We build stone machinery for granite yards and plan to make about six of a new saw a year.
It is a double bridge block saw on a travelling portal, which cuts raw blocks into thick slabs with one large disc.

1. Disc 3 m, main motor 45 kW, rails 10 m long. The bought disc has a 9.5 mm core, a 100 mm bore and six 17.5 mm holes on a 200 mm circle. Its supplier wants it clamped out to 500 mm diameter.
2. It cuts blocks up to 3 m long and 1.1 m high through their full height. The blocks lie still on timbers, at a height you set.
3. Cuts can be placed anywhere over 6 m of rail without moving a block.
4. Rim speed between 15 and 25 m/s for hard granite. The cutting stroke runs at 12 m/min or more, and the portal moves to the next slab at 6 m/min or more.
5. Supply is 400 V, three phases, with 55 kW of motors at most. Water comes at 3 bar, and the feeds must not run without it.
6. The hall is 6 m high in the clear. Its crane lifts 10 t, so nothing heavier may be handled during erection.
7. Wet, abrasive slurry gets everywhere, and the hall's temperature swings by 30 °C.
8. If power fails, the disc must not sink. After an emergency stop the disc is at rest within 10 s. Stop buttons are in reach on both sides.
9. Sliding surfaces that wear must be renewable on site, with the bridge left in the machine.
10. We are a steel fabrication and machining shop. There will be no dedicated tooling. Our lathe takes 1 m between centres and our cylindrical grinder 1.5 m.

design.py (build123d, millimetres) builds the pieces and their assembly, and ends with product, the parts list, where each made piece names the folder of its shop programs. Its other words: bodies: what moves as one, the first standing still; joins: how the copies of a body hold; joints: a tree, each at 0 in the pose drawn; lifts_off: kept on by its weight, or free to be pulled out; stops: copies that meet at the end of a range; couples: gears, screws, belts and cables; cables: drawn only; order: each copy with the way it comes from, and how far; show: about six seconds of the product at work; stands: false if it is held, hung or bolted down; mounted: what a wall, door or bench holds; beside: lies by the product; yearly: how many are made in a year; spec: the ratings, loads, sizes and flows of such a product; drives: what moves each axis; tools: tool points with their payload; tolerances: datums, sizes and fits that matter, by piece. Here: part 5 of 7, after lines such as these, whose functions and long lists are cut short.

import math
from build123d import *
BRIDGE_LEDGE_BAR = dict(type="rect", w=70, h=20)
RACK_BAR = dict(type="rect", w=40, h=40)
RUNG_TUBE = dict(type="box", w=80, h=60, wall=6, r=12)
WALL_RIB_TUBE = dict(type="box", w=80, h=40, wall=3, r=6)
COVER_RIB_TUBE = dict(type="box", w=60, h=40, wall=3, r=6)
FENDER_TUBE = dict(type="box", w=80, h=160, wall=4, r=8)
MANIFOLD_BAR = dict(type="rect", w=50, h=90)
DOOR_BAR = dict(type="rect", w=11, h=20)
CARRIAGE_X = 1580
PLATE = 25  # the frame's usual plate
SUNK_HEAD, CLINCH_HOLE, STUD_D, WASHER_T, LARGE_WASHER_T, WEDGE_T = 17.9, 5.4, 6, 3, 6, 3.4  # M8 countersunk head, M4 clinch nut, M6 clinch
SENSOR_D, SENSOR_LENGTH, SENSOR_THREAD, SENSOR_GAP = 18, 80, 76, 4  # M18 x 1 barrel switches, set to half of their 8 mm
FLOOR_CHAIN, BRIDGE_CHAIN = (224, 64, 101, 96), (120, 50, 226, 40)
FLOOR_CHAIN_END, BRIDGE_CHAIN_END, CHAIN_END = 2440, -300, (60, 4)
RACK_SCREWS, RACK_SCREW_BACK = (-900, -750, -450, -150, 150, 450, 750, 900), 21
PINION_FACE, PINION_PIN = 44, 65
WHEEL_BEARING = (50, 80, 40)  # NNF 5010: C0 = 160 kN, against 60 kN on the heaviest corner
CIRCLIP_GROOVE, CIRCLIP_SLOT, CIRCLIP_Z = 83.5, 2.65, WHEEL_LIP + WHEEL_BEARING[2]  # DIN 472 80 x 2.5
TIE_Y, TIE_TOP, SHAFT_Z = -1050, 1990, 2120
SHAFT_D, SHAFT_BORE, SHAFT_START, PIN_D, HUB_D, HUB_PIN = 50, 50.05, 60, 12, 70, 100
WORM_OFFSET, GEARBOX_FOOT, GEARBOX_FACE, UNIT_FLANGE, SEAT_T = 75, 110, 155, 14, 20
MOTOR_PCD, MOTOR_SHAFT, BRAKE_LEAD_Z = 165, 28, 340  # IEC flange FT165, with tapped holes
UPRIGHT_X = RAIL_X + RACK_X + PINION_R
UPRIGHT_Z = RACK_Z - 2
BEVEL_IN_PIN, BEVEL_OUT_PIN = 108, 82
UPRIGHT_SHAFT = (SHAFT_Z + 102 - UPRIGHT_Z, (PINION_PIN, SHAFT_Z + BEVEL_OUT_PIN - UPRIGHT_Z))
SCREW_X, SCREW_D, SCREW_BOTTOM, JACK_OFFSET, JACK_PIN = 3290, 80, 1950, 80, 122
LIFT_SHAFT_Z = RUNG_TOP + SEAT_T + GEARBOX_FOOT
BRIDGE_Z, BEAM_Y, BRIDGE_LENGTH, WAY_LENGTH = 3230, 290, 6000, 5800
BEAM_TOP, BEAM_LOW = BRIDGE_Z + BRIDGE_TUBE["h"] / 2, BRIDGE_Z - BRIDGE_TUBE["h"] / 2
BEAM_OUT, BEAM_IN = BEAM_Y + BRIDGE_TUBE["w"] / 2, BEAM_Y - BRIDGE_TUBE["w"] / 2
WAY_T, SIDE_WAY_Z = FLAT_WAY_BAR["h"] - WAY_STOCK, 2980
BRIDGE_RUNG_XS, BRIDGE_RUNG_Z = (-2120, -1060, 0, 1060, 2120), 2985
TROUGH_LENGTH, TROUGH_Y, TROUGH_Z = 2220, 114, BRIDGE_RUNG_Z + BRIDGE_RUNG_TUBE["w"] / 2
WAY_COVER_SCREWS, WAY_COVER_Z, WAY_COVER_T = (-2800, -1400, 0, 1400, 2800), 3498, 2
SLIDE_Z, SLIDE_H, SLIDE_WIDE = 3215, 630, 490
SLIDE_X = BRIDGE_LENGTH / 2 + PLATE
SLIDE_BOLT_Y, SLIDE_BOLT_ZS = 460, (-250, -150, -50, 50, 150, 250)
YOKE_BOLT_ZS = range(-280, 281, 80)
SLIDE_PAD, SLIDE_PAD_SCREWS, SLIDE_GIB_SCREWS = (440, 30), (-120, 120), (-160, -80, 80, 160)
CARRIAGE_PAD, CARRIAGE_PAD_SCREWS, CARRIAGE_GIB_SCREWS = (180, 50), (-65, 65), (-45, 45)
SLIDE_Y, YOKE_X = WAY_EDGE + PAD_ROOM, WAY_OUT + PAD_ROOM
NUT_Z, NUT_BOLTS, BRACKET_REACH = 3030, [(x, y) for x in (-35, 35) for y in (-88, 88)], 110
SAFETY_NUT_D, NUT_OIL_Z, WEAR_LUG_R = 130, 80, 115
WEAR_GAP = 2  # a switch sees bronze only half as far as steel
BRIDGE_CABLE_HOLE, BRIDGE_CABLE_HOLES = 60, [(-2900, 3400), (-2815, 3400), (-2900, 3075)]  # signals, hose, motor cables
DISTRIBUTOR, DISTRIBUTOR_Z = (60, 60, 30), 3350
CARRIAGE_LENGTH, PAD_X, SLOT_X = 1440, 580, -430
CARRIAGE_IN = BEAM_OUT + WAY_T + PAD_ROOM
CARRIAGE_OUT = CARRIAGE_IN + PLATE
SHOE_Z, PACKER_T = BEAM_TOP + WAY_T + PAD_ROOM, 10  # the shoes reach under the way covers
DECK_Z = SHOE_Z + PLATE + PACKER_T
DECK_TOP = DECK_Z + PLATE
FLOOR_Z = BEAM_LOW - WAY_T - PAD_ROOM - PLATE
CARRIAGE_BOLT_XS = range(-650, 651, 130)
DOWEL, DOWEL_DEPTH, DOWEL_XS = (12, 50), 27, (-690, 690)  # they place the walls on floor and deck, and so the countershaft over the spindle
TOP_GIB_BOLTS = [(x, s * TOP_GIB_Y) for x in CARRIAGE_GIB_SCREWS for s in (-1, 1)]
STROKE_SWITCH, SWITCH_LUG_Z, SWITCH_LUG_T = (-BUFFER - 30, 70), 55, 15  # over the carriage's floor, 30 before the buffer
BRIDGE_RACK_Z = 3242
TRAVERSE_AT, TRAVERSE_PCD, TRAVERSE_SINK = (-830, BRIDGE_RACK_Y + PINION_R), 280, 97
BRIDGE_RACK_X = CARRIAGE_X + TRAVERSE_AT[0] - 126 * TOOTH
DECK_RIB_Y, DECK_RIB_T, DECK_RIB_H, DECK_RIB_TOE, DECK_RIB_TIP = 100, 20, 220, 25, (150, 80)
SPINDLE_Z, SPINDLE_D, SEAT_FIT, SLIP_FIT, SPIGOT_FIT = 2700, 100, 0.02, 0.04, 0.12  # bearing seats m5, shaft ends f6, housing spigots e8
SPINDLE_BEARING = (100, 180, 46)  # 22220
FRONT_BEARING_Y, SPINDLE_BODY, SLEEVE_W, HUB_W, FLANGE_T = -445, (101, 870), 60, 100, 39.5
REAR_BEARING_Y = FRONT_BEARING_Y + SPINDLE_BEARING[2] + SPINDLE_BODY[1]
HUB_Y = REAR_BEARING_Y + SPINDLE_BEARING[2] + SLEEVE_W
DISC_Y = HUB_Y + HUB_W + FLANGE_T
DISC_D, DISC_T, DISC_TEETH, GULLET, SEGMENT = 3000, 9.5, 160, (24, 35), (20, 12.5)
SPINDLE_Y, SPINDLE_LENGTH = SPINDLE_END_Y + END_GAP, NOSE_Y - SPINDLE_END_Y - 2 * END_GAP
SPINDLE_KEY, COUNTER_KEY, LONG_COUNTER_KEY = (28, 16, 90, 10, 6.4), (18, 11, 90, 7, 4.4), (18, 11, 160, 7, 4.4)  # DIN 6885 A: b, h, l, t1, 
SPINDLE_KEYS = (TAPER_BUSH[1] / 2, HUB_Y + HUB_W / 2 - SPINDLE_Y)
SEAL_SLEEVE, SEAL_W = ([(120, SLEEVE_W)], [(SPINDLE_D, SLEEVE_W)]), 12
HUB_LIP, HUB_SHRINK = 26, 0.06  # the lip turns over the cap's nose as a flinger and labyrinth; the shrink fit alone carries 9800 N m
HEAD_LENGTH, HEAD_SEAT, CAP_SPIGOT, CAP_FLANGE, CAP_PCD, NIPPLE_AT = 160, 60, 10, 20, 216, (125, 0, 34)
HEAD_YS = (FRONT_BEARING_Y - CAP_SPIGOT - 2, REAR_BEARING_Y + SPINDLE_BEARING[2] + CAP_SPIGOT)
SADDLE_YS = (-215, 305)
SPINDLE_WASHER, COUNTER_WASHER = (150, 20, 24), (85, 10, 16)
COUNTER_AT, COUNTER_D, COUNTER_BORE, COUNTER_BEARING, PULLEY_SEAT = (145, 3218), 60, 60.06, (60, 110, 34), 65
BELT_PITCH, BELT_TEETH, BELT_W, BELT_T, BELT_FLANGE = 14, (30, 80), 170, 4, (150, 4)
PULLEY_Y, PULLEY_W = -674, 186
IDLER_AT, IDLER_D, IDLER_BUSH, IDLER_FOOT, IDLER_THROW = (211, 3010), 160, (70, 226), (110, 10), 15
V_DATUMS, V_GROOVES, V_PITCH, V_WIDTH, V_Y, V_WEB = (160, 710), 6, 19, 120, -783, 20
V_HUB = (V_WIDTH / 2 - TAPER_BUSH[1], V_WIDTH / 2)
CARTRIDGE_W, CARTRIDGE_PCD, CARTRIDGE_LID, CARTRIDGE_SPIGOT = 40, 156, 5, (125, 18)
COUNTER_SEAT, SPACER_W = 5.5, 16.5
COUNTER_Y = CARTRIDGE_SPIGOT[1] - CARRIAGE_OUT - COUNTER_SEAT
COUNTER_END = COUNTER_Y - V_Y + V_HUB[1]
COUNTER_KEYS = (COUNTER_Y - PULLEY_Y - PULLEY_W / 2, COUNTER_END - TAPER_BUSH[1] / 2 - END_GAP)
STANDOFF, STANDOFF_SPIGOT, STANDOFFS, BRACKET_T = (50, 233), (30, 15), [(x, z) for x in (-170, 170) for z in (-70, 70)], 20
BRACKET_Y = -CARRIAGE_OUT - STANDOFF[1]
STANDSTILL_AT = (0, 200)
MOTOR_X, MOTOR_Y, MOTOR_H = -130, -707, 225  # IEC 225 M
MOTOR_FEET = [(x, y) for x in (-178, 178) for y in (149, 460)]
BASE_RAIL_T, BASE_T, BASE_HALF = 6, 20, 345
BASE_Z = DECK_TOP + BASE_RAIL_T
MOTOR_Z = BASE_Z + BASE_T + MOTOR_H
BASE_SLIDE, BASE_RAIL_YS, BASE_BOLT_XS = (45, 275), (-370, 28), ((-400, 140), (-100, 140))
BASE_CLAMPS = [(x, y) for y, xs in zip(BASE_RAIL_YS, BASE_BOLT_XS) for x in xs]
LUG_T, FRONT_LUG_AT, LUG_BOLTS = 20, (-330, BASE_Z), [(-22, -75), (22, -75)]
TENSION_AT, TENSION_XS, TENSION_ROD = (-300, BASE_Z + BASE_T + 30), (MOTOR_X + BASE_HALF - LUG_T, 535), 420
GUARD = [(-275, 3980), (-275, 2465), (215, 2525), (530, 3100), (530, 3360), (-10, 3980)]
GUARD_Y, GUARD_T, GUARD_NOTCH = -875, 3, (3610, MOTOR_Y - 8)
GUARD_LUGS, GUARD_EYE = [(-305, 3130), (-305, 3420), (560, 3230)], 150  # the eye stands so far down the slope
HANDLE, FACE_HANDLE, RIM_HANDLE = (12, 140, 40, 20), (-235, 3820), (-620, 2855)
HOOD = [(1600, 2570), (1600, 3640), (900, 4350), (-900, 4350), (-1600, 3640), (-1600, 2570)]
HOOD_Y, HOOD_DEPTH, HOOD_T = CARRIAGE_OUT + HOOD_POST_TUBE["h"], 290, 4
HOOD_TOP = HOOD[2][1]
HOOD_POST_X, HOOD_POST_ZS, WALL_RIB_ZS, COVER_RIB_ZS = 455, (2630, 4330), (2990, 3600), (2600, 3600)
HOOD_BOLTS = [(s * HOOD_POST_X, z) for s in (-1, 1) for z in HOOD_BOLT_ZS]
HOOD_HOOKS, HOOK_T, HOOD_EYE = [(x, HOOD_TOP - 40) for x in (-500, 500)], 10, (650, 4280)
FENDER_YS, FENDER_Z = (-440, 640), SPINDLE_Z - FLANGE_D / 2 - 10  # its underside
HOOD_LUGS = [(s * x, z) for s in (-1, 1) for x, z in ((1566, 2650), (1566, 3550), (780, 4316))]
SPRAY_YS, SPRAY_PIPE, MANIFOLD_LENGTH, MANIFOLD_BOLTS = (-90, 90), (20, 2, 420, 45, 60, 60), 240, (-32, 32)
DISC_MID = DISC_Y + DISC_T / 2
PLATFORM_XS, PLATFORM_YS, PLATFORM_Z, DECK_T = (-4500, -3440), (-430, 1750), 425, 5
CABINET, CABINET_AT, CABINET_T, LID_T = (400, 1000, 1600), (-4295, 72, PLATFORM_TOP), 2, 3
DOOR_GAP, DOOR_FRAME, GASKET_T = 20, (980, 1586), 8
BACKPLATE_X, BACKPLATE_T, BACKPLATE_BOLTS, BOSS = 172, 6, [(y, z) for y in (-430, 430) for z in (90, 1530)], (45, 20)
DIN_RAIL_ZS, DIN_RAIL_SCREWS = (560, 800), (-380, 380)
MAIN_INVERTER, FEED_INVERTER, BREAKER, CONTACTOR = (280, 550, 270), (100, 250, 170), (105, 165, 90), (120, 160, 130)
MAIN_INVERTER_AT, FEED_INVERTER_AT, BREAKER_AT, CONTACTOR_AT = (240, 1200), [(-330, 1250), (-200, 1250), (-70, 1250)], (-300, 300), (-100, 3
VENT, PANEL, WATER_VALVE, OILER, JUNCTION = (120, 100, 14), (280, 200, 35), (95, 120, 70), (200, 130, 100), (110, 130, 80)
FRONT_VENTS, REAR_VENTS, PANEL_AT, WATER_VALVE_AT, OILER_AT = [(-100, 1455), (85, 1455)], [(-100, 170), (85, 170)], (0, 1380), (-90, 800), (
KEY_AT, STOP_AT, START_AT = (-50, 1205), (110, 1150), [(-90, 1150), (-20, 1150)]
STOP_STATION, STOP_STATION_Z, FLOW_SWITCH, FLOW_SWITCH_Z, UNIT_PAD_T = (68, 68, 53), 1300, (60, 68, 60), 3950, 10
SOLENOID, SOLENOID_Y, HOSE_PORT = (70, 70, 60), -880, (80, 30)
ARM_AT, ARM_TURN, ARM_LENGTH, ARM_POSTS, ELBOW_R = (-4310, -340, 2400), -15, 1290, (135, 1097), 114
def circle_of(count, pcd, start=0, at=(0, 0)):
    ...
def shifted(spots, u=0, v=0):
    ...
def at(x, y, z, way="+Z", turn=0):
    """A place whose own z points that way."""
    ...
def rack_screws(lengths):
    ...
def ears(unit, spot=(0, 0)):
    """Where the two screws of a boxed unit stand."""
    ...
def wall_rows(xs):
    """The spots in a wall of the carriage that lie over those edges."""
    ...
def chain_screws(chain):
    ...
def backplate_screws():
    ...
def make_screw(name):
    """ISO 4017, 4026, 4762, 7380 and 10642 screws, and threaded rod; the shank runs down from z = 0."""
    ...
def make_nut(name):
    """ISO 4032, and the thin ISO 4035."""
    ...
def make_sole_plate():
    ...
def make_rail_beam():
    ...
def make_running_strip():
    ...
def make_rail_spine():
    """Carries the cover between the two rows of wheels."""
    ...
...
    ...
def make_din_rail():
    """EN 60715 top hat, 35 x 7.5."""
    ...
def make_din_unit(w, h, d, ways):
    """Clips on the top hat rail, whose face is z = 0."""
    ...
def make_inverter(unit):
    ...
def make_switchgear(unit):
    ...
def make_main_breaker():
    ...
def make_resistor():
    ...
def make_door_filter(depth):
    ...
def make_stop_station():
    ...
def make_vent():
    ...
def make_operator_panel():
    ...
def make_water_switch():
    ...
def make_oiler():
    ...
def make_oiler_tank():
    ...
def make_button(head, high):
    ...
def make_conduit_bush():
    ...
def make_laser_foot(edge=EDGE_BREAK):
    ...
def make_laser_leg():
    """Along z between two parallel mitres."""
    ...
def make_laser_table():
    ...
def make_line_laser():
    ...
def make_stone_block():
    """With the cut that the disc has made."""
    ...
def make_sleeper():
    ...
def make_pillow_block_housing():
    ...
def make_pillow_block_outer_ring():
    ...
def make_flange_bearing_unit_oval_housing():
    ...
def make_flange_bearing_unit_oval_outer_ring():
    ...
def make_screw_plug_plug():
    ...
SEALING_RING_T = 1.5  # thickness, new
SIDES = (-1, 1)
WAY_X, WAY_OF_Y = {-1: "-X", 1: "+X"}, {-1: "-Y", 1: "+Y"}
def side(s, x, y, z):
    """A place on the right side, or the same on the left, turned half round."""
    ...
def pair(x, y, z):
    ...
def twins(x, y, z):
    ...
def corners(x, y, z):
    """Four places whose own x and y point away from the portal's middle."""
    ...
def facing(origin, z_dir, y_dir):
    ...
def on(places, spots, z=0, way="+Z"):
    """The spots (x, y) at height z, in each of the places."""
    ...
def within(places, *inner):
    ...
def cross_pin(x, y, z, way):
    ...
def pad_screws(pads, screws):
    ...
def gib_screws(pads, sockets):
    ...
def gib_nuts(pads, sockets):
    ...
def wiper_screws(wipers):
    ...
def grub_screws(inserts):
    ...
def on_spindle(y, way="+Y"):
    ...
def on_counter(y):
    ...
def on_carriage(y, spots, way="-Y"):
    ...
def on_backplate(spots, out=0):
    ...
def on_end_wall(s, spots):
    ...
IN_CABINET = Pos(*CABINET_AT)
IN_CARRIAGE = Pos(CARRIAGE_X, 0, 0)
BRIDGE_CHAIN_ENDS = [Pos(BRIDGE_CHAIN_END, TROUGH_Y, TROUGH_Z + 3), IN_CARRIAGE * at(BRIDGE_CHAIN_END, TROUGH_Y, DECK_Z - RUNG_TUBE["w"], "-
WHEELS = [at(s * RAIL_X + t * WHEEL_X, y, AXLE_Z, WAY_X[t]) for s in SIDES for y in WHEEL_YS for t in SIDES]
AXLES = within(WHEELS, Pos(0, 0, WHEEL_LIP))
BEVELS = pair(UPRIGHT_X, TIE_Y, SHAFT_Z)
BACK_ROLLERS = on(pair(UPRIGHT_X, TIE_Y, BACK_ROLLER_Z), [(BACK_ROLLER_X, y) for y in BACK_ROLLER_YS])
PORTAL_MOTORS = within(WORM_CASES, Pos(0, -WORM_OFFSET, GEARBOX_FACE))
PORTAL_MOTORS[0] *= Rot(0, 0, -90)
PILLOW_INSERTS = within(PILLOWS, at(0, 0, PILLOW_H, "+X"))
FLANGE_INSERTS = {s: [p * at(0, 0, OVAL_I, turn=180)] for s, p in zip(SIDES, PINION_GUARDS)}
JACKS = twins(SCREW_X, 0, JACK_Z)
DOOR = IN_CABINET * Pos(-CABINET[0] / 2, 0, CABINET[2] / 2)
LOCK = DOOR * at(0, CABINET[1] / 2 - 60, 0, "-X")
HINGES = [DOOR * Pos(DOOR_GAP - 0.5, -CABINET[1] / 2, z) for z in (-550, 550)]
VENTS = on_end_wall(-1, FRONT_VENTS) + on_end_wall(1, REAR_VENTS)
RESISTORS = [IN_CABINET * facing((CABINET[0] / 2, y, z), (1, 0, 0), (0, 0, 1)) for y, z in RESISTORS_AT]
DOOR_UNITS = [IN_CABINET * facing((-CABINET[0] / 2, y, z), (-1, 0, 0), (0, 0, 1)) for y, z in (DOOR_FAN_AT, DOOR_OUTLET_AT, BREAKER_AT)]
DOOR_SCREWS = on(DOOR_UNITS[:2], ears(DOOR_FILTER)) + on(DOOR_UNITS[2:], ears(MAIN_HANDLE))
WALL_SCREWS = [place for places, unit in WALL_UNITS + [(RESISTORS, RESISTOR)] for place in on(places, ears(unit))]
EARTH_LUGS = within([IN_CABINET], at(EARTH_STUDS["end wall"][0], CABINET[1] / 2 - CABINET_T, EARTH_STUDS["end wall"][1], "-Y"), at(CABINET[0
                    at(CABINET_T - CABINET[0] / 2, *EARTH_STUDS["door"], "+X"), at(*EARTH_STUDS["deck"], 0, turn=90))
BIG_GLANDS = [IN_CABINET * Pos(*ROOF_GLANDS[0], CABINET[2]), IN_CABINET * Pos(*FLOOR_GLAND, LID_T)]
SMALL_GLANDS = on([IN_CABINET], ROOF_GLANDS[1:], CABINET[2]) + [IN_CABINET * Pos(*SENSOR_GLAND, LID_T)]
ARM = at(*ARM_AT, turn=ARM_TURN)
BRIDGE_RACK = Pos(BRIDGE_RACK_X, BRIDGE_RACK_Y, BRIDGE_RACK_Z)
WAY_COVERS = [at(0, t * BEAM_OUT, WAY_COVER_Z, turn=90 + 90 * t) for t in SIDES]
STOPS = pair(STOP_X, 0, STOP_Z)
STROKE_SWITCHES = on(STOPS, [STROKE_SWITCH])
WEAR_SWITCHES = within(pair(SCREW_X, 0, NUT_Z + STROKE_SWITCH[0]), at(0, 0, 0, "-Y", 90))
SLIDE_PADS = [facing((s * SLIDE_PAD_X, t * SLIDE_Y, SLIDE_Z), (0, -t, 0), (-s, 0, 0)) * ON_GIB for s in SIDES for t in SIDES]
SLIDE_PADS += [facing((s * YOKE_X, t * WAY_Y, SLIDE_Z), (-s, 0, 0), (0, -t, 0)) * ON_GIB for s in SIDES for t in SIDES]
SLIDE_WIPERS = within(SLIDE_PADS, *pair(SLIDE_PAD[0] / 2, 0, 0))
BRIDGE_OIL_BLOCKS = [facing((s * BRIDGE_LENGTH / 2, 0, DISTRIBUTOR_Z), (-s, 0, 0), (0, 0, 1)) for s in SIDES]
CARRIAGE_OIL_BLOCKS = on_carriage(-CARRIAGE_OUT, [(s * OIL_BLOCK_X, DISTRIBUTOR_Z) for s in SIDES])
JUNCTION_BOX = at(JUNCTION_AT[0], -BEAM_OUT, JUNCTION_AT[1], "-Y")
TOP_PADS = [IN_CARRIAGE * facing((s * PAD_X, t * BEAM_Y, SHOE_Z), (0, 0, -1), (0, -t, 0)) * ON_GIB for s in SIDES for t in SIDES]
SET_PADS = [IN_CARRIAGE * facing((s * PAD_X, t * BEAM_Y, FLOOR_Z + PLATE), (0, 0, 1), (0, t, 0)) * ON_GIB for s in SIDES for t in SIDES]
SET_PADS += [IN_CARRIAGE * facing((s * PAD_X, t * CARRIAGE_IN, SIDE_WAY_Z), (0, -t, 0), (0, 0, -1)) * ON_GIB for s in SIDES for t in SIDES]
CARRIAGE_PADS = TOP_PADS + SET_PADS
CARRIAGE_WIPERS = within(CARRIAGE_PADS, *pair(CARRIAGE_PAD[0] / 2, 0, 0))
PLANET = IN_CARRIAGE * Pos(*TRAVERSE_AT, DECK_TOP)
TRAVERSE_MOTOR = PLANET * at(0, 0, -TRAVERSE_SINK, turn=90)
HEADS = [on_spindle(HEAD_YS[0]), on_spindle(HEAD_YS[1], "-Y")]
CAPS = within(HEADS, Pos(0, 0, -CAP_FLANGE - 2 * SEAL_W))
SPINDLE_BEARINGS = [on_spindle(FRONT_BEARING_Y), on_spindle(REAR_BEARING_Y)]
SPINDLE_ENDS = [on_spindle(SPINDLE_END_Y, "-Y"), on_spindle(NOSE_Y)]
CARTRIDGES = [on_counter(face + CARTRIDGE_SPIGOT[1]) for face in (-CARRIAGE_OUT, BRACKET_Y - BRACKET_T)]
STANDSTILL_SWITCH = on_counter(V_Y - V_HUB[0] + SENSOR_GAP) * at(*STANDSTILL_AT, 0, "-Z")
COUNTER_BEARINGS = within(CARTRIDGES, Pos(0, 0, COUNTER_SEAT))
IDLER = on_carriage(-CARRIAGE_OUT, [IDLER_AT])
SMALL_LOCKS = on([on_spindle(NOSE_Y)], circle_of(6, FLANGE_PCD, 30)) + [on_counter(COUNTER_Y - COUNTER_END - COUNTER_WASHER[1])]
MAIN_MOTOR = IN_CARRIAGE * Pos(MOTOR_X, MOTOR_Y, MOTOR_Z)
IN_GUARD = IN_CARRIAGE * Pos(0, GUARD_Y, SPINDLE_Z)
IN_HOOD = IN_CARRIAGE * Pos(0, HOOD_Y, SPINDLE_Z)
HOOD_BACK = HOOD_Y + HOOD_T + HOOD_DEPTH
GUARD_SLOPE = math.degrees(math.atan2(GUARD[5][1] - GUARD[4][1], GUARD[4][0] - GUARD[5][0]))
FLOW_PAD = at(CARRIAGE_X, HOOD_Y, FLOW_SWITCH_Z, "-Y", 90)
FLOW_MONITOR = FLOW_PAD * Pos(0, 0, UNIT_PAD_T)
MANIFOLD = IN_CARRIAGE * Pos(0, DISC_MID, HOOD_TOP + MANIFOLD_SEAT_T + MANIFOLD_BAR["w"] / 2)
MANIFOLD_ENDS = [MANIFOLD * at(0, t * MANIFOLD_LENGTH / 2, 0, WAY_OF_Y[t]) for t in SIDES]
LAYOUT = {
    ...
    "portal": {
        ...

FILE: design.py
        "Door stile": [DOOR * Pos(CABINET_T + DOOR_BAR["w"] / 2, t * (DOOR_FRAME[0] - DOOR_BAR["h"]) / 2, 0) for t in SIDES],
        "Door rail": [DOOR * at(CABINET_T + DOOR_BAR["w"] / 2, 0, t * (DOOR_FRAME[1] - DOOR_BAR["h"]) / 2, "+Y") for t in SIDES],
        "Door gasket": [DOOR * Pos(CABINET_T + DOOR_BAR["w"], 0, 0)],
        "Earth stud": [lug * Pos(0, 0, -t) for lug, t in zip(EARTH_LUGS, 3 * [CABINET_T] + [DECK_T])],
        "Earth lug": EARTH_LUGS,
        "Earth nut": within(EARTH_LUGS, Pos(0, 0, 1.5)),
        "Hinge pin": HINGES,
        "Hinge socket": HINGES,
        "Door lock": [LOCK],
        "Lock tongue": [LOCK],
        "Backplate boss": on_backplate(BACKPLATE_BOLTS, -BACKPLATE_T - BOSS[1]),
        "Backplate": [IN_CABINET * Pos(BACKPLATE_X, 0, 0)],
        "Backplate bolt": on_backplate(BACKPLATE_BOLTS),
        "Main inverter": on_backplate([MAIN_INVERTER_AT]),
        "Feed inverter": on_backplate(FEED_INVERTER_AT),
        "Main breaker": on_backplate([BREAKER_AT]),
        "Contactor": on_backplate([CONTACTOR_AT]),
        "Unit screw": on_backplate(backplate_screws(), 4),
        "DIN rail": on_backplate([(0, z) for z in DIN_RAIL_ZS]),
        "DIN rail screw": on_backplate([(y, z) for y in DIN_RAIL_SCREWS for z in DIN_RAIL_ZS], 1),
        "PLC": on_backplate([(-200, DIN_RAIL_ZS[1])], 7.5),
        "Safety relay": on_backplate([(30, DIN_RAIL_ZS[1])], 7.5),
        "Brake relays": on_backplate([(170, DIN_RAIL_ZS[1])], 7.5),

        "Feed breakers": on_backplate([(-230, DIN_RAIL_ZS[0])], 7.5),
        "Power supply": on_backplate([(0, DIN_RAIL_ZS[0])], 7.5),
        "Terminal strip": on_backplate([(220, DIN_RAIL_ZS[0])], 7.5),
        "Vent": VENTS,
        "Operator panel": on_end_wall(1, [PANEL_AT]),
        "Water switch": on_end_wall(-1, [WATER_VALVE_AT]),
        "Oiler": on_end_wall(-1, [OILER_AT]),
        "Oiler tank": within(on_end_wall(-1, [OILER_AT]), Pos(0, 0, OILER[2])),
        "Braking resistor": RESISTORS,
        "Door fan": DOOR_UNITS[:1],
        "Door outlet": DOOR_UNITS[1:2],
        "Main handle": DOOR_UNITS[2:],
        "Panel screw": within(WALL_SCREWS + DOOR_SCREWS, Pos(0, 0, 4)),
        "Clinch nut": within(WALL_SCREWS + DOOR_SCREWS, at(0, 0, -CABINET_T, "-Z")),
        "Key switch": on_end_wall(-1, [KEY_AT]),
        "Stop button": on_end_wall(1, [STOP_AT]),
        "Start button": on_end_wall(1, START_AT),
        "Key contacts": on_end_wall(-1, [KEY_AT]),
        "Stop contacts": on_end_wall(1, [STOP_AT]),
        "Start contacts": on_end_wall(1, START_AT),
        "Big gland": BIG_GLANDS,
        "Big gland nut": within(BIG_GLANDS, at(0, 0, -LID_T, "-Z")),
        "Small gland": SMALL_GLANDS,
        "Small gland nut": within(SMALL_GLANDS, at(0, 0, -LID_T, "-Z")),
        "Cable arm": [ARM],
        "Arm bush": [ARM * at(0, 0, 0, "-X")],
        "Arm elbow": [ARM * Pos(ARM_LENGTH, 0, 0)],
        "Cabinet post": [ARM * Pos(ARM_POSTS[0], 0, 0)],
        "Strut post": [ARM * Pos(ARM_POSTS[1], 0, 0)],
    },
    "bridge": {
        "Front beam": [Pos(0, -BEAM_Y, BRIDGE_Z)],
        "Rear beam": [at(0, BEAM_Y, BRIDGE_Z, turn=180)],
        "Bridge rung": [Pos(x, 0, BRIDGE_RUNG_Z) for x in BRIDGE_RUNG_XS],
        "Bridge end": pair(BRIDGE_LENGTH / 2, 0, SLIDE_Z),
        "Flat way": [at(0, t * BEAM_Y, z, way) for t in SIDES for z, way in ((BEAM_LOW, "-Z"), (BEAM_TOP, "+Z"))],
        "Side way": [side(t, 0, t * BEAM_OUT, SIDE_WAY_Z) for t in SIDES],
        "Way cover": WAY_COVERS,
        "Cover screw": within(WAY_COVERS, *[at(x, -2, 0, "-Y") for x in WAY_COVER_SCREWS]),
        "Bridge ledge": [Pos(BRIDGE_RACK_X, BRIDGE_LEDGE_BAR["w"] / 2 - BEAM_IN, BRIDGE_RACK_Z - BRIDGE_LEDGE_BAR["h"] / 2)],
        "Bridge rack": [BRIDGE_RACK],
        "Rack screw": on([BRIDGE_RACK], [(x, -RACK_SCREW_BACK) for x in rack_screws(2)], RACK_BAR["h"]),
        "Stop plate": STOPS,
        "Buffer": within(STOPS, at(0, 0, 0, "-X")),
        "Switch lug": within(STROKE_SWITCHES, Pos(0, 0, SWITCH_LUG_Z)) + within(WEAR_SWITCHES, Pos(0, 0, WEAR_LUG_R)),
        "Sensor": within(STROKE_SWITCHES, Pos(0, 0, PLATE / 2 + SENSOR_GAP)) + within(WEAR_SWITCHES, Pos(0, 0, SAFETY_NUT_D / 2 + WEAR_GAP)),
        "Sensor nut": within(STROKE_SWITCHES, at(0, 0, SWITCH_LUG_Z, "-Z")) + within(WEAR_SWITCHES, Pos(0, 0, WEAR_LUG_R + SWITCH_LUG_T)),
        "Cable trough": twins(TROUGH_LENGTH / 2, TROUGH_Y, TROUGH_Z),
        "Bridge chain end": BRIDGE_CHAIN_ENDS[:1],
        "Chain screw": on(BRIDGE_CHAIN_ENDS[:1], chain_screws(BRIDGE_CHAIN), CHAIN_END[1]),
        "Chain nut": on(BRIDGE_CHAIN_ENDS[:1], chain_screws(BRIDGE_CHAIN), -3, "-Z"),
        "Slide flange": corners(SLIDE_X, SLIDE_BOLT_Y, SLIDE_Z),
        "Slide cheek": corners(YOKE_X, SLIDE_Y, SLIDE_Z),
        "Slide rib": within(corners(SLIDE_X + PLATE, SLIDE_Y + PLATE, SLIDE_Z), *[Pos(0, 0, z) for z in (-200, 0, 200)]),
        "Slide bolt": [at(s * BRIDGE_LENGTH / 2, t * SLIDE_BOLT_Y, SLIDE_Z + z, WAY_X[-s]) for s in SIDES for t in SIDES for z in SLIDE_BOLT_ZS],
        "Yoke": pair(YOKE_X, 0, SLIDE_Z),
        "Yoke bolt": [at(s * (YOKE_X + PLATE), t * (SLIDE_Y + PLATE / 2), SLIDE_Z + z, WAY_X[s]) for s in SIDES for t in SIDES for z in YOKE_BOLT_ZS],
        "Nut bracket": pair(SCREW_X, 0, NUT_Z),
        "Nut gusset": [side(s, YOKE_X, t * 135, NUT_Z + PLATE) for s in SIDES for t in SIDES],
        "Lift nut": pair(SCREW_X, 0, NUT_Z),
        "Safety nut": twins(SCREW_X, 0, NUT_Z),
        "Nut bolt": on(twins(SCREW_X, 0, NUT_Z), NUT_BOLTS, PLATE),
        "Slide gib": SLIDE_PADS,
        "Gib screw": gib_screws(SLIDE_PADS, SLIDE_GIB_SCREWS),
        "Gib nut": gib_nuts(SLIDE_PADS, SLIDE_GIB_SCREWS),
        "Slide wiper": SLIDE_WIPERS,
        "Wiper screw": wiper_screws(SLIDE_WIPERS),
        "Slide pad": SLIDE_PADS,
        "Pad sleeve": pad_screws(SLIDE_PADS, SLIDE_PAD_SCREWS),
        "Pad screw": pad_screws(SLIDE_PADS, SLIDE_PAD_SCREWS),
        "Junction box": [JUNCTION_BOX],
        "Oil distributor": BRIDGE_OIL_BLOCKS,
        "Unit screw": on([JUNCTION_BOX], ears(JUNCTION), 4) + on(BRIDGE_OIL_BLOCKS, ears(DISTRIBUTOR), 4),
        "Beam bush": [at(x, y, z, way) for y, way in ((-BEAM_OUT, "-Y"), (-BEAM_IN, "+Y")) for x, z in BRIDGE_CABLE_HOLES],
    },
    "carriage": {
        "Carriage deck": [IN_CARRIAGE * Pos(0, 0, DECK_Z)],
        "Deck rib": [IN_CARRIAGE * Pos(0, TRAVERSE_AT[1] + t * DECK_RIB_Y, DECK_Z) for t in SIDES],
        "Shoe packer": within([IN_CARRIAGE], *twins(PAD_X, 0, SHOE_Z + PLATE)),
        "Carriage shoe": within([IN_CARRIAGE], *twins(PAD_X, 0, SHOE_Z)),
        "Carriage floor": [IN_CARRIAGE * Pos(0, 0, FLOOR_Z)],
        "Carriage front": [IN_CARRIAGE * Pos(0, -CARRIAGE_IN - PLATE / 2, FLOOR_Z)],
        "Carriage back": [IN_CARRIAGE * Pos(0, CARRIAGE_IN + PLATE / 2, FLOOR_Z)],
        "Carriage bolt": [IN_CARRIAGE * at(x, t * CARRIAGE_OUT, z + PLATE / 2, WAY_OF_Y[t]) for t in SIDES for x in CARRIAGE_BOLT_XS for z in (FLOOR_Z, DECK_Z)],
        "Dowel": [IN_CARRIAGE * at(x, t * (CARRIAGE_OUT - DOWEL[1]), FLOOR_Z + z, WAY_OF_Y[t]) for t in SIDES for x, z in wall_rows(DOWEL_XS)],
        "Top gib": TOP_PADS,
        "Top gib bolt": on(within([IN_CARRIAGE], *twins(PAD_X, 0, DECK_TOP)), TOP_GIB_BOLTS),
        "Carriage gib": SET_PADS,
        "Gib screw": gib_screws(SET_PADS, CARRIAGE_GIB_SCREWS),
        "Gib nut": gib_nuts(SET_PADS, CARRIAGE_GIB_SCREWS),
        "Carriage wiper": CARRIAGE_WIPERS,
        "Wiper screw": wiper_screws(CARRIAGE_WIPERS),
        "Oil distributor": CARRIAGE_OIL_BLOCKS,
        "Unit screw": on(CARRIAGE_OIL_BLOCKS, ears(DISTRIBUTOR), 4) + on([FLOW_MONITOR], ears(FLOW_SWITCH), 4),
        "Chain hanger": [BRIDGE_CHAIN_ENDS[1] * at(0, 0, -RUNG_TUBE["w"] / 2, "-Z")],
        "Bridge chain end": BRIDGE_CHAIN_ENDS[1:],
        "Chain screw": on(BRIDGE_CHAIN_ENDS[1:], chain_screws(BRIDGE_CHAIN), CHAIN_END[1]),
        "Carriage pad": CARRIAGE_PADS,
        "Pad sleeve": pad_screws(CARRIAGE_PADS, CARRIAGE_PAD_SCREWS),
        "Pad screw": pad_screws(CARRIAGE_PADS, CARRIAGE_PAD_SCREWS),
        "Planet case": [PLANET],
        "Planet bolt": on([PLANET], circle_of(4, TRAVERSE_PCD, 45), UNIT_FLANGE),
        "Traverse stator": [TRAVERSE_MOTOR],
        "Traverse brake": [TRAVERSE_MOTOR],
        "Traverse encoder": [TRAVERSE_MOTOR],
        "Motor bolt": on([TRAVERSE_MOTOR], circle_of(4, MOTOR_PCD, 45), -UNIT_FLANGE, "-Z"),
        "Saddle": [Pos(CARRIAGE_X, y, SPINDLE_Z) for y in SADDLE_YS],
        "Spindle tube": [Pos(CARRIAGE_X, sum(HEAD_YS) / 2, SPINDLE_Z)],
        "Fender hanger": [Pos(CARRIAGE_X, y, SPINDLE_Z) for y in SADDLE_YS],
        "Fender": [Pos(CARRIAGE_X, 0, FENDER_Z + FENDER_TUBE["w"] / 2)],
        "Bearing head": HEADS,
        "Grease nipple": within(HEADS, at(*NIPPLE_AT, "+X")),
        "Spindle bearing outer ring": SPINDLE_BEARINGS,
        "Locating ring": [on_spindle(REAR_BEARING_Y, "-Y")],
        "Bearing cap": CAPS,
        "Shaft seal": within(CAPS, Pos(0, 0, SEAL_W), at(0, 0, SEAL_W, "-Z")),  # back to back: one keeps the grease in, one the slurry out
        "Cap bolt": on(CAPS, circle_of(4, CAP_PCD, 45), 2 * SEAL_W, "-Z"),
        "Cartridge": CARTRIDGES[:1],
        "Outer cartridge": CARTRIDGES[1:],
        "Counter bearing outer ring": COUNTER_BEARINGS,
        "Cartridge lid": [CARTRIDGES[0] * Pos(0, 0, CARTRIDGE_W)],
        "Cartridge bolt": on([CARTRIDGES[0] * Pos(0, 0, CARTRIDGE_LID), CARTRIDGES[1]], circle_of(4, CARTRIDGE_PCD, 45), CARTRIDGE_W),
        "Idler bush": IDLER,
        "Idler bolt": on(IDLER, [(0, -IDLER_THROW)], IDLER_BUSH[1]),
        "Standoff": on([on_counter(-CARRIAGE_OUT)], STANDOFFS, -STANDOFF_SPIGOT[1]),
        "Counter bracket": [on_counter(BRACKET_Y)],
        "Large washer": on([on_counter(BRACKET_Y)], STANDOFFS, BRACKET_T) + on([IN_CARRIAGE], BASE_CLAMPS, BASE_Z + BASE_T),
        "Bracket bolt": on([on_counter(BRACKET_Y)], STANDOFFS, BRACKET_T + LARGE_WASHER_T),
        "Sensor": [STANDSTILL_SWITCH],
        "Sensor nut": on([on_counter(BRACKET_Y)], [STANDSTILL_AT], BRACKET_T),
        "Motor base": [IN_CARRIAGE * Pos(0, 0, BASE_Z)],
        "Base rail": [IN_CARRIAGE * Pos(0, y, DECK_TOP) for y in BASE_RAIL_YS],
        "Base clamp bolt": on([IN_CARRIAGE], BASE_CLAMPS, BASE_Z + BASE_T + LARGE_WASHER_T),
        "Front lug": on_carriage(-CARRIAGE_OUT, [FRONT_LUG_AT]),
        "Lug bolt": on_carriage(-CARRIAGE_OUT - LUG_T, shifted(LUG_BOLTS, *FRONT_LUG_AT)),
        "Base lug": [IN_CARRIAGE * Pos(TENSION_XS[0], *TENSION_AT)],
        "Tension lug": [IN_CARRIAGE * Pos(TENSION_XS[1], *TENSION_AT)],
        "Tension screw": [IN_CARRIAGE * at(TENSION_XS[0] - 25 + TENSION_ROD, *TENSION_AT, "+X")],
        "Tension nut": [IN_CARRIAGE * at(x + (1 + s) * LUG_T / 2, *TENSION_AT, WAY_X[s]) for x in TENSION_XS for s in SIDES],
        "Main stator": [MAIN_MOTOR],
        "Motor foot bolt": on([MAIN_MOTOR], MOTOR_FEET, 28 - MOTOR_H),
        "Guard face": [IN_GUARD],
        "Upper guard rim": [IN_GUARD],
        "Left guard rim": [IN_GUARD],
        "Right guard rim": [IN_GUARD],
        "Guard lug": on_carriage(-CARRIAGE_OUT, GUARD_LUGS),
        "Guard back": [Pos(CARRIAGE_X, -CARRIAGE_OUT, SPINDLE_Z)],
        "Guard hook": on_carriage(-CARRIAGE_OUT, shifted(GUARD_LUGS[1:], 0, -30), "+Z"),
        "Guard handle": on_carriage(GUARD_Y - GUARD_T, [FACE_HANDLE]) + [IN_CARRIAGE * facing((GUARD[0][0], *RIM_HANDLE), (-1, 0, 0), (0, 0, 1))],
        "Lifting eye": within(on_carriage((GUARD_Y + GUARD_NOTCH[1]) / 2, GUARD[5:], "+Z"), Rot(0, GUARD_SLOPE, 0) * Pos(GUARD_EYE, 0, 0))
        + [IN_CARRIAGE * at(s * HOOD_EYE[0], HOOD_BACK + HOOD_T, HOOD_EYE[1], "+Y", 90) for s in SIDES],
        "Guard bolt": on_carriage(-CARRIAGE_OUT - 8, GUARD_LUGS),
        "Hood post": within([IN_CARRIAGE], *twins(HOOD_POST_X, (CARRIAGE_OUT + HOOD_Y) / 2, 0)),
        "Hood wall": [IN_HOOD],
        "Hood rim": [IN_HOOD],
        "Hood stiffener": within([IN_CARRIAGE], *twins(880, HOOD_Y - 5, HOOD[0][1] + 30)),
        "Hood lug": on_carriage(HOOD_BACK, HOOD_LUGS),
        "Wall rib": [Pos(CARRIAGE_X, HOOD_Y + HOOD_T + WALL_RIB_TUBE["w"] / 2, z) for z in WALL_RIB_ZS],
        "Cover rib": [Pos(CARRIAGE_X, HOOD_BACK - COVER_RIB_TUBE["w"] / 2, z) for z in COVER_RIB_ZS],
        "Hood hook": on_carriage(HOOD_BACK, HOOD_HOOKS, "+Z"),
        "Unit pad": [FLOW_PAD],
        "Flow switch": [FLOW_MONITOR],
        "Hood bolt": on_carriage(HOOD_Y + HOOD_T, HOOD_BOLTS, "+Y"),
        "Hood cover": [Pos(CARRIAGE_X, HOOD_BACK, SPINDLE_Z)],
        "Hood cover bolt": on_carriage(HOOD_BACK + HOOD_T, HOOD_LUGS, "+Y"),
        "Manifold seat": [Pos(CARRIAGE_X, DISC_MID, HOOD_TOP)],
        "Manifold": [MANIFOLD],
        "Sealing ring": MANIFOLD_ENDS,
        "Plug": within(MANIFOLD_ENDS, Pos(0, 0, SEALING_RING_T)),
        "Spray pipe": [MANIFOLD * at(0, y, -10, turn=turn) for y, turn in zip(SPRAY_YS, (0, 180))],
        "Spray valve": [MANIFOLD * Pos(0, 0, MANIFOLD_BAR["w"] / 2)],
        "Manifold bolt": on([MANIFOLD], [(x, 0) for x in MANIFOLD_BOLTS], MANIFOLD_BAR["w"] / 2),
    },
    "spindle": {
        "Spindle": [on_spindle(SPINDLE_Y)],
        "Spindle spacer": [on_spindle(FRONT_BEARING_Y + SPINDLE_BEARING[2])],
        "Spindle key": [on_spindle(SPINDLE_Y + z) * Pos(SPINDLE_D / 2 - SPINDLE_KEY[3], 0, 0) for z in SPINDLE_KEYS],
        "Spindle pulley": [on_spindle(PULLEY_Y)],
        "Seal sleeve": [on_spindle(FRONT_BEARING_Y - SLEEVE_W), on_spindle(HUB_Y - SLEEVE_W)],
        "Spindle bearing inner ring": SPINDLE_BEARINGS,
        "Fixed flange": [on_spindle(HUB_Y - HUB_LIP)],
        "Disc flange": [on_spindle(DISC_Y), on_spindle(DISC_Y + DISC_T, "-Y")],
        "Disc": [on_spindle(DISC_MID)],
        "Small lock washer": SMALL_LOCKS[:6],
        "Disc bolt": within(SMALL_LOCKS[:6], Pos(0, 0, WEDGE_T)),
        "Spindle washer": SPINDLE_ENDS,
        "Big lock washer": within(SPINDLE_ENDS, Pos(0, 0, SPINDLE_WASHER[1])),
        "Spindle bolt": within(SPINDLE_ENDS, Pos(0, 0, SPINDLE_WASHER[1] + WEDGE_T)),
    },
    "countershaft": {
        "Countershaft": [on_counter(COUNTER_Y)],
        "Long counter key": [on_counter(COUNTER_Y - COUNTER_KEYS[0]) * Pos(PULLEY_SEAT / 2 - LONG_COUNTER_KEY[3], 0, 0)],
        "Counter key": [on_counter(COUNTER_Y - COUNTER_KEYS[1]) * Pos(COUNTER_D / 2 - COUNTER_KEY[3], 0, 0)],
        "Counter bearing inner ring": COUNTER_BEARINGS,
        "Counter pulley": [on_counter(PULLEY_Y + PULLEY_W - BELT_FLANGE[1])],
        "Belt flange": [on_counter(PULLEY_Y + PULLEY_W), on_counter(PULLEY_Y + BELT_FLANGE[1])],
        "Counter spacer": [on_counter(PULLEY_Y), on_counter(V_Y - V_HUB[0] + SPACER_W)],
        "Large pulley": [on_counter(V_Y)],
        "Counter washer": [on_counter(COUNTER_Y - COUNTER_END)],
        "Small lock washer": SMALL_LOCKS[6:],
        "Counter bolt": within(SMALL_LOCKS[6:], Pos(0, 0, WEDGE_T)),
    },
    "idler": {"Idler roller": on_carriage(PULLEY_Y + PULLEY_W - BELT_FLANGE[1], [IDLER_AT])},
    "main rotor": {"Main rotor": on_carriage(MOTOR_Y, [(MOTOR_X, MOTOR_Z)]), "Motor pulley": on_carriage(V_Y, [(MOTOR_X, MOTOR_Z)])},
    "travel shaft": {
        "Worm wheel": [Pos(0, TIE_Y, SHAFT_Z)],
        "Travel shaft": [at(s * SHAFT_START, TIE_Y, SHAFT_Z, WAY_X[s]) for s in SIDES],
        "Pillow insert": PILLOW_INSERTS[:2],
        "Grub screw": grub_screws(PILLOW_INSERTS[:2]),
        "Bevel input": BEVELS,
        "Spring pin": [cross_pin(s * x, TIE_Y, SHAFT_Z, "+Z") for s in SIDES for x in (HUB_PIN, UPRIGHT_X - BEVEL_IN_PIN)],
    },
    "lift shaft": {
        "Worm wheel": [Pos(0, JACK_OFFSET, LIFT_SHAFT_Z)],
        "Lift shaft": [at(s * SHAFT_START, JACK_OFFSET, LIFT_SHAFT_Z, WAY_X[s]) for s in SIDES],
        "Pillow insert": PILLOW_INSERTS[2:],
        "Grub screw": grub_screws(PILLOW_INSERTS[2:]),
        "Jack worm": pair(SCREW_X, JACK_OFFSET, LIFT_SHAFT_Z),
        "Spring pin": [cross_pin(s * x, JACK_OFFSET, LIFT_SHAFT_Z, "+Z") for s in SIDES for x in (HUB_PIN, SCREW_X - JACK_PIN)],
    },
    "travel rotor": {"Feed rotor": PORTAL_MOTORS[:1], "Worm": PORTAL_MOTORS[:1]},
    "lift rotor": {"Feed rotor": PORTAL_MOTORS[1:], "Worm": PORTAL_MOTORS[1:]},
    "traverse rotor": {"Traverse rotor": [TRAVERSE_MOTOR], "Planet sun": [TRAVERSE_MOTOR]},
    **{
        f"{name} pinion": {
            "Pinion": [side(-s, -UPRIGHT_X, TIE_Y, UPRIGHT_Z)],
            "Upright shaft": [Pos(s * UPRIGHT_X, TIE_Y, UPRIGHT_Z)],
            "Flange insert": FLANGE_INSERTS[s],
            "Grub screw": grub_screws(FLANGE_INSERTS[s]),
            "Bevel output": [Pos(s * UPRIGHT_X, TIE_Y, SHAFT_Z)],
            "Spring pin": [cross_pin(s * UPRIGHT_X, TIE_Y, UPRIGHT_Z + z, WAY_X[s]) for z in UPRIGHT_SHAFT[1]],
        }
        for s, name in zip(SIDES, ("left", "right"))
    },
    "traverse pinion": {
        "Planet carrier": [PLANET],
        "Pinion": [IN_CARRIAGE * at(*TRAVERSE_AT, BRIDGE_RACK_Z - 2, turn=-90)],
        "Spring pin": [IN_CARRIAGE * cross_pin(*TRAVERSE_AT, BRIDGE_RACK_Z - 2 + PINION_PIN, "+Y")],
    },
    "left screw": {"Lift screw": JACKS[:1]},
    "right screw": {"Lift screw": JACKS[1:]},
    **{f"wheel {k + 1}": {"Wheel" if k < 4 else "Plain wheel": [WHEELS[k]], "Wheel bearing outer ring": [AXLES[k]]} for k in range(len(WHEELS))},
    **{f"back roller {k + 1}": {"Back roller": [place]} for k, place in enumerate(BACK_ROLLERS)},
}
LAYOUT["carriage"] |= {"Toothed belt": [on_counter(PULLEY_Y + PULLEY_W / 2)], "V belt": [on_counter(V_Y)]}
for members in LAYOUT.values():
    if "Plain wheel" in members:
        members["Wheel circlip"] = within(members["Plain wheel"], Pos(0, 0, CIRCLIP_Z))

COPIES = {}  # piece: [(copy's name, body, place), ...]
for body, members in LAYOUT.items():
    for piece_name, places in members.items():
        known = COPIES.setdefault(piece_name, [])
        known += [(f"{piece_name}-{len(known) + k + 1}", body, place) for k, place in enumerate(places)]


def copies(piece, shape):
    return [place * shape for _, _, place in COPIES[piece]]


SCREWS = {  # from M8 up in class 10.9; those with no lock washer or lock nut are set with thread locker
    "Grub screw": "ISO4026 M10x8", "Cover screw": "ISO7380 M6x10", "Unit screw": "ISO4762 M6x12", "DIN rail screw": "ISO7380 M6x8", "Panel screw": "ISO7380 M4x10",
    "Wiper screw": "ISO7380 M4x10", "Pad screw": "ISO7380 M6x12", "Station screw": "ISO4762 M6x12", "Chain screw": "ISO7380 M6x16", "Rack screw": "ISO4762 M8x55", "Cam screw": "ISO10642 M8x70",
    "Skirt bolt": "ISO4017 M8x25", "Shield bolt": "ISO4017 M8x16", "Cabinet bolt": "ISO4017 M8x16", "Backplate bolt": "ISO4017 M8x16",
    "Hood cover bolt": "ISO4017 M8x16", "Manifold bolt": "ISO4762 M8x60",
    "Motor bolt": "ISO4017 M10x25", "Screen bolt": "ISO4017 M10x25", "Guard bolt": "ISO4017 M10x25", "Hood bolt": "ISO4017 M10x25",
    "Cap bolt": "ISO4017 M10x35", "Hanger bolt": "ISO4017 M10x25", "Top gib bolt": "ISO4017 M10x70",
    "Axle bolt": "ISO4017 M12x25", "Flange unit bolt": "ISO4017 M16x45", "Gearbox bolt": "ISO4017 M12x30", "Bevel bolt": "ISO4017 M12x30",
    "Tie bolt": "ISO4017 M12x35", "Planet bolt": "ISO4017 M12x30", "Lug bolt": "ISO4017 M12x40", "Yoke bolt": "ISO4017 M12x45",
    "Carriage bolt": "ISO4017 M12x45", "Nut bolt": "ISO4017 M12x45", "Cartridge bolt": "ISO4017 M12x45",
    "Counter bolt": "ISO4017 M16x40", "Cheek bolt": "ISO4017 M16x45", "Base bolt": "ISO4017 M16x45", "Pillow bolt": "ISO4017 M16x45",
    "Jack bolt": "ISO4017 M16x45", "Slide bolt": "ISO4017 M16x45", "Bracket bolt": "ISO4017 M16x45", "Motor foot bolt": "ISO4017 M16x45",
    "Base clamp bolt": "ISO4017 M16x50", "Platform bolt": "ISO4017 M16x60", "Disc bolt": "ISO4017 M16x120",
    "Girder bolt": "ISO4017 M20x40", "Tension screw": f"ROD M20x{TENSION_ROD}", "Idler bolt": "ISO4017 M24x250", "Spindle bolt": "ISO4017 M24x60",
}
NUTS = {"Earth nut": "ISO4032 M6", "Chain nut": "ISO4032 M6", "Cabinet nut": "ISO4032 M8", "Gib nut": "ISO4035 M16", "Tension nut": "ISO4032 M20"}

if __name__ == "__main__":
    assembly = Compound(children=[
        *copies("Sole plate", make_sole_plate()),  # Sole plate
        *copies("Rail beam", make_rail_beam()),  # Rail beam
        *copies("Running strip", make_running_strip()),  # Running strip
        *copies("Rail spine", make_rail_spine()),  # Rail spine
        *copies("Rail cover", make_rail_cover()),  # Rail cover
        *copies("Cover screw", make_screw(SCREWS["Cover screw"])),  # Cover screw
        *copies("Rail end", make_rail_end()),  # Rail end
        *copies("Plug", make_screw_plug_plug()),  # Plug
        *copies("Buffer", make_buffer()),  # Buffer
        *copies("Rack post", make_rack_post()),  # Rack post
        *copies("Rail ledge", make_rail_ledge()),  # Rail ledge
        *copies("Rack", make_rack()),  # Rack
        *copies("Rack screw", make_screw(SCREWS["Rack screw"])),  # Rack screw
        *copies("Limit cam", make_limit_cam()),  # Limit cam
        *copies("Cam screw", make_screw(SCREWS["Cam screw"])),  # Cam screw
        *copies("Tray arm", make_tray_arm()),  # Tray arm
        *copies("Tray rail", make_tray_rail()),  # Tray rail
        *copies("Floor chain end", make_chain_end(FLOOR_CHAIN)),  # Floor chain end
        *copies("Chain screw", make_screw(SCREWS["Chain screw"])),  # Chain screw
        *copies("Chain nut", make_nut(NUTS["Chain nut"])),  # Chain nut
        *copies("Laser foot", make_laser_foot()),  # Laser foot
        *copies("Laser leg", make_laser_leg()),  # Laser leg
        *copies("Laser table", make_laser_table()),  # Laser table
        *copies("Line laser", make_line_laser()),  # Line laser
        *copies("Unit screw", make_screw(SCREWS["Unit screw"])),  # Unit screw
        *copies("Sleeper", make_sleeper()),  # Sleeper
        *copies("Stone block", make_stone_block()),  # Stone block
        *copies("Left foot", make_left_foot()),  # Left foot
        *copies("Right foot", make_right_foot()),  # Right foot
        *copies("Foot cap", make_foot_cap()),  # Foot cap
        *copies("Cheek", make_cheek()),  # Cheek
        *copies("Cheek shim", make_cheek_shim()),  # Cheek shim
        *copies("Cheek bolt", make_screw(SCREWS["Cheek bolt"])),  # Cheek bolt
        *copies("Axle", make_axle()),  # Axle
        *copies("Wheel bearing inner ring", make_inner_ring(*WHEEL_BEARING)),  # Wheel bearing inner ring
        *copies("Axle washer", make_axle_washer()),  # Axle washer
        *copies("Axle bolt", make_screw(SCREWS["Axle bolt"])),  # Axle bolt
        *copies("Skirt bar", make_skirt_bar()),  # Skirt bar
        *copies("Skirt", make_skirt()),  # Skirt

        *copies("Curtain bar", make_curtain_bar()),  # Curtain bar
        *copies("Curtain", make_curtain()),  # Curtain
        *copies("Skirt clamp", make_skirt_clamp()),  # Skirt clamp
        *copies("Curtain clamp", make_curtain_clamp()),  # Curtain clamp
        *copies("Skirt bolt", make_screw(SCREWS["Skirt bolt"])),  # Skirt bolt
        *copies("Pinion guard", make_pinion_guard()),  # Pinion guard
        *copies("Flange unit", make_flange_bearing_unit_oval_housing()),  # Flange unit
        *copies("Flange ring", make_flange_bearing_unit_oval_outer_ring()),  # Flange ring
        *copies("Flange unit bolt", make_screw(SCREWS["Flange unit bolt"])),  # Flange unit bolt
        *copies("Float bush", make_float_bush()),  # Float bush
        *copies("Pinion carrier", make_pinion_carrier()),  # Pinion carrier
        *copies("Roller hanger", make_roller_hanger()),  # Roller hanger
        *copies("Back roller stud", make_back_roller_stud()),  # Back roller stud
        *copies("Pillar base", make_pillar_base()),  # Pillar base
        *copies("Base bolt", make_screw(SCREWS["Base bolt"])),  # Base bolt
        *copies("Column", make_column()),  # Column
        *copies("Column cap", make_column_cap()),  # Column cap
        *copies("Pillar web", make_pillar_web()),  # Pillar web
        *copies("Pillar way", make_pillar_way()),  # Pillar way
        *copies("Pillar head", make_pillar_head()),  # Pillar head
        *copies("Head packer", make_head_packer()),  # Head packer
        *copies("Jack seat", make_jack_seat()),  # Jack seat
        *copies("Lift stop", make_lift_stop()),  # Lift stop
        *copies("Stay", make_stay()),  # Stay
        *copies("Stay head", make_stay_head()),  # Stay head
        *copies("Stay cheek", make_stay_cheek()),  # Stay cheek
        *copies("Stay shoe", make_stay_shoe()),  # Stay shoe
        *copies("Strut", make_strut()),  # Strut
        *copies("Tie pad", make_tie_pad()),  # Tie pad
        *copies("Shelf", make_shelf()),  # Shelf
        *copies("Shelf gusset", make_shelf_gusset()),  # Shelf gusset
        *copies("Reducer cover", make_reducer_cover()),  # Reducer cover
        *copies("Reducer cover end", make_reducer_cover_end()),  # Reducer cover end
        *copies("Shield post", make_shield_post()),  # Shield post
        *copies("Pillar shield", make_pillar_shield()),  # Pillar shield
        *copies("Shield bolt", make_screw(SCREWS["Shield bolt"])),  # Shield bolt
        *copies("Pipe lug", make_pipe_lug()),  # Pipe lug
        *copies("Conduit", make_conduit()),  # Conduit
        *copies("Conduit bush", make_conduit_bush()),  # Conduit bush
        *copies("Downpipe", make_downpipe()),  # Downpipe
        *copies("Gauge tail", make_gauge_tail()),  # Gauge tail
        *copies("Downpipe tail", make_downpipe_tail()),  # Downpipe tail
        *copies("Tie end", make_tie_end()),  # Tie end
        *copies("Tie bolt", make_screw(SCREWS["Tie bolt"])),  # Tie bolt
        *copies("Cross tie", make_cross_tie()),  # Cross tie
        *copies("Tie keel", make_tie_keel()),  # Tie keel
        *copies("Girder flange", make_girder_flange()),  # Girder flange
        *copies("Front web", make_front_web()),  # Front web
        *copies("Rear web", make_rear_web()),  # Rear web
        *copies("Girder rung", make_girder_rung()),  # Girder rung
        *copies("Girder end", make_girder_end()),  # Girder end
        *copies("Girder bolt", make_screw(SCREWS["Girder bolt"])),  # Girder bolt
        *copies("Knee side", make_knee_side()),  # Knee side
        *copies("Knee plate", make_knee_plate()),  # Knee plate
        *copies("Pipe saddle", make_pipe_saddle()),  # Pipe saddle
        *copies("Water pipe", make_water_pipe()),  # Water pipe
        *copies("Pipe tail", make_pipe_tail()),  # Pipe tail
        *copies("Gearbox seat", make_gearbox_seat()),  # Gearbox seat
        *copies("Worm case", make_worm_case()),  # Worm case
        *copies("Gearbox bolt", make_screw(SCREWS["Gearbox bolt"])),  # Gearbox bolt
        *copies("Feed stator", make_feed_stator()),  # Feed stator
        *copies("Feed brake", make_feed_brake()),  # Feed brake
        *copies("Feed encoder", make_feed_encoder()),  # Feed encoder
        *copies("Motor bolt", make_screw(SCREWS["Motor bolt"])),  # Motor bolt
        *copies("Riser", make_riser()),  # Riser
        *copies("Pillow block", make_pillow_block_housing()),  # Pillow block
        *copies("Pillow ring", make_pillow_block_outer_ring()),  # Pillow ring
        *copies("Pillow washer", make_pillow_washer()),  # Pillow washer
        *copies("Pillow bolt", make_screw(SCREWS["Pillow bolt"])),  # Pillow bolt
        *copies("Bevel case", make_bevel_case()),  # Bevel case
        *copies("Bevel bolt", make_screw(SCREWS["Bevel bolt"])),  # Bevel bolt
        *copies("Jack case", make_jack_case()),  # Jack case
        *copies("Jack bearing", make_jack_bearing()),  # Jack bearing
        *copies("Jack bolt", make_screw(SCREWS["Jack bolt"])),  # Jack bolt
        *copies("Sensor", make_sensor()),  # Sensor
        *copies("Sensor nut", make_sensor_nut()),  # Sensor nut
        *copies("Screen back", make_screen_back()),  # Screen back
        *copies("Screen wing", make_screen_wing()),  # Screen wing
        *copies("Deep screen wing", make_deep_screen_wing()),  # Deep screen wing
        *copies("Screen floor", make_screen_floor()),  # Screen floor
        *copies("Deep screen floor", make_deep_screen_floor()),  # Deep screen floor
        *copies("Screen chute", make_screen_chute()),  # Screen chute
        *copies("Deep screen chute", make_deep_screen_chute()),  # Deep screen chute
        *copies("Seam strip", make_seam_strip()),  # Seam strip
        *copies("Lifting eye", make_lifting_eye()),  # Lifting eye
        *copies("Unit pad", make_unit_pad()),  # Unit pad
        *copies("Stop station", make_stop_station()),  # Stop station
        *copies("Station button", make_button(40, 39)),  # Station button
        *copies("Solenoid valve", make_inline_unit(SOLENOID, 55)),  # Solenoid valve
        *copies("Station screw", make_screw(SCREWS["Station screw"])),  # Station screw
        *copies("Screen roof", make_screen_roof()),  # Screen roof
        *copies("Deep screen roof", make_deep_screen_roof()),  # Deep screen roof
        *copies("Screen bolt", make_screw(SCREWS["Screen bolt"])),  # Screen bolt
        *copies("Screen hanger", make_screen_hanger()),  # Screen hanger
        *copies("Hanger bolt", make_screw(SCREWS["Hanger bolt"])),  # Hanger bolt
        *copies("Hose hook", make_hose_hook()),  # Hose hook
        *copies("Platform beam", make_platform_beam()),  # Platform beam
        *copies("Platform joist", make_platform_joist()),  # Platform joist
        *copies("Chain pad", make_chain_pad()),  # Chain pad
        *copies("Platform lug", make_platform_lug()),  # Platform lug
        *copies("Platform bolt", make_screw(SCREWS["Platform bolt"])),  # Platform bolt
        *copies("Platform deck", make_platform_deck()),  # Platform deck
        *copies("Handrail", make_handrail()),  # Handrail
        *copies("Knee rail", make_knee_rail()),  # Knee rail
        *copies("Cabinet shell", make_cabinet_shell()),  # Cabinet shell
        *copies("Cabinet floor", make_cabinet_floor()),  # Cabinet floor
        *copies("Cabinet roof", make_cabinet_roof()),  # Cabinet roof
        *copies("Cabinet bolt", make_screw(SCREWS["Cabinet bolt"])),  # Cabinet bolt
        *copies("Cabinet nut", make_nut(NUTS["Cabinet nut"])),  # Cabinet nut
        *copies("Cabinet sill", make_cabinet_sill()),  # Cabinet sill
        *copies("Cabinet door", make_cabinet_door()),  # Cabinet door
        *copies("Door stile", make_door_stile()),  # Door stile
        *copies("Door rail", make_door_rail()),  # Door rail
        *copies("Door gasket", make_door_gasket()),  # Door gasket
        *copies("Earth stud", make_earth_stud()),  # Earth stud
        *copies("Earth lug", make_earth_lug()),  # Earth lug
        *copies("Earth nut", make_nut(NUTS["Earth nut"])),  # Earth nut
        *copies("Hinge pin", make_hinge_pin()),  # Hinge pin
        *copies("Hinge socket", make_hinge_socket()),  # Hinge socket
        *copies("Door lock", make_door_lock()),  # Door lock
        *copies("Lock tongue", make_lock_tongue()),  # Lock tongue
        *copies("Backplate boss", make_backplate_boss()),  # Backplate boss
        *copies("Backplate", make_backplate()),  # Backplate
        *copies("Backplate bolt", make_screw(SCREWS["Backplate bolt"])),  # Backplate bolt
        *copies("Main inverter", make_inverter(MAIN_INVERTER)),  # Main inverter
        *copies("Feed inverter", make_inverter(FEED_INVERTER)),  # Feed inverter
        *copies("Main breaker", make_main_breaker()),  # Main breaker
        *copies("Contactor", make_switchgear(CONTACTOR)),  # Contactor
        *copies("DIN rail", make_din_rail()),  # DIN rail
        *copies("DIN rail screw", make_screw(SCREWS["DIN rail screw"])),  # DIN rail screw
        *copies("PLC", make_din_unit(280, 110, 90, 16)),  # PLC
        *copies("Safety relay", make_din_unit(90, 100, 115, 8)),  # Safety relay
        *copies("Brake relays", make_din_unit(135, 80, 85, 9)),  # Brake relays
        *copies("Feed breakers", make_din_unit(216, 90, 75, 12)),  # Feed breakers
        *copies("Power supply", make_din_unit(80, 125, 125, 4)),  # Power supply
        *copies("Terminal strip", make_din_unit(240, 70, 50, 16)),  # Terminal strip
        *copies("Vent", make_vent()),  # Vent
        *copies("Operator panel", make_operator_panel()),  # Operator panel
        *copies("Water switch", make_water_switch()),  # Water switch
        *copies("Oiler", make_oiler()),  # Oiler
        *copies("Oiler tank", make_oiler_tank()),  # Oiler tank
        *copies("Braking resistor", make_resistor()),  # Braking resistor
        *copies("Door fan", make_door_filter(120)),  # Door fan
        *copies("Door outlet", make_door_filter(30)),  # Door outlet
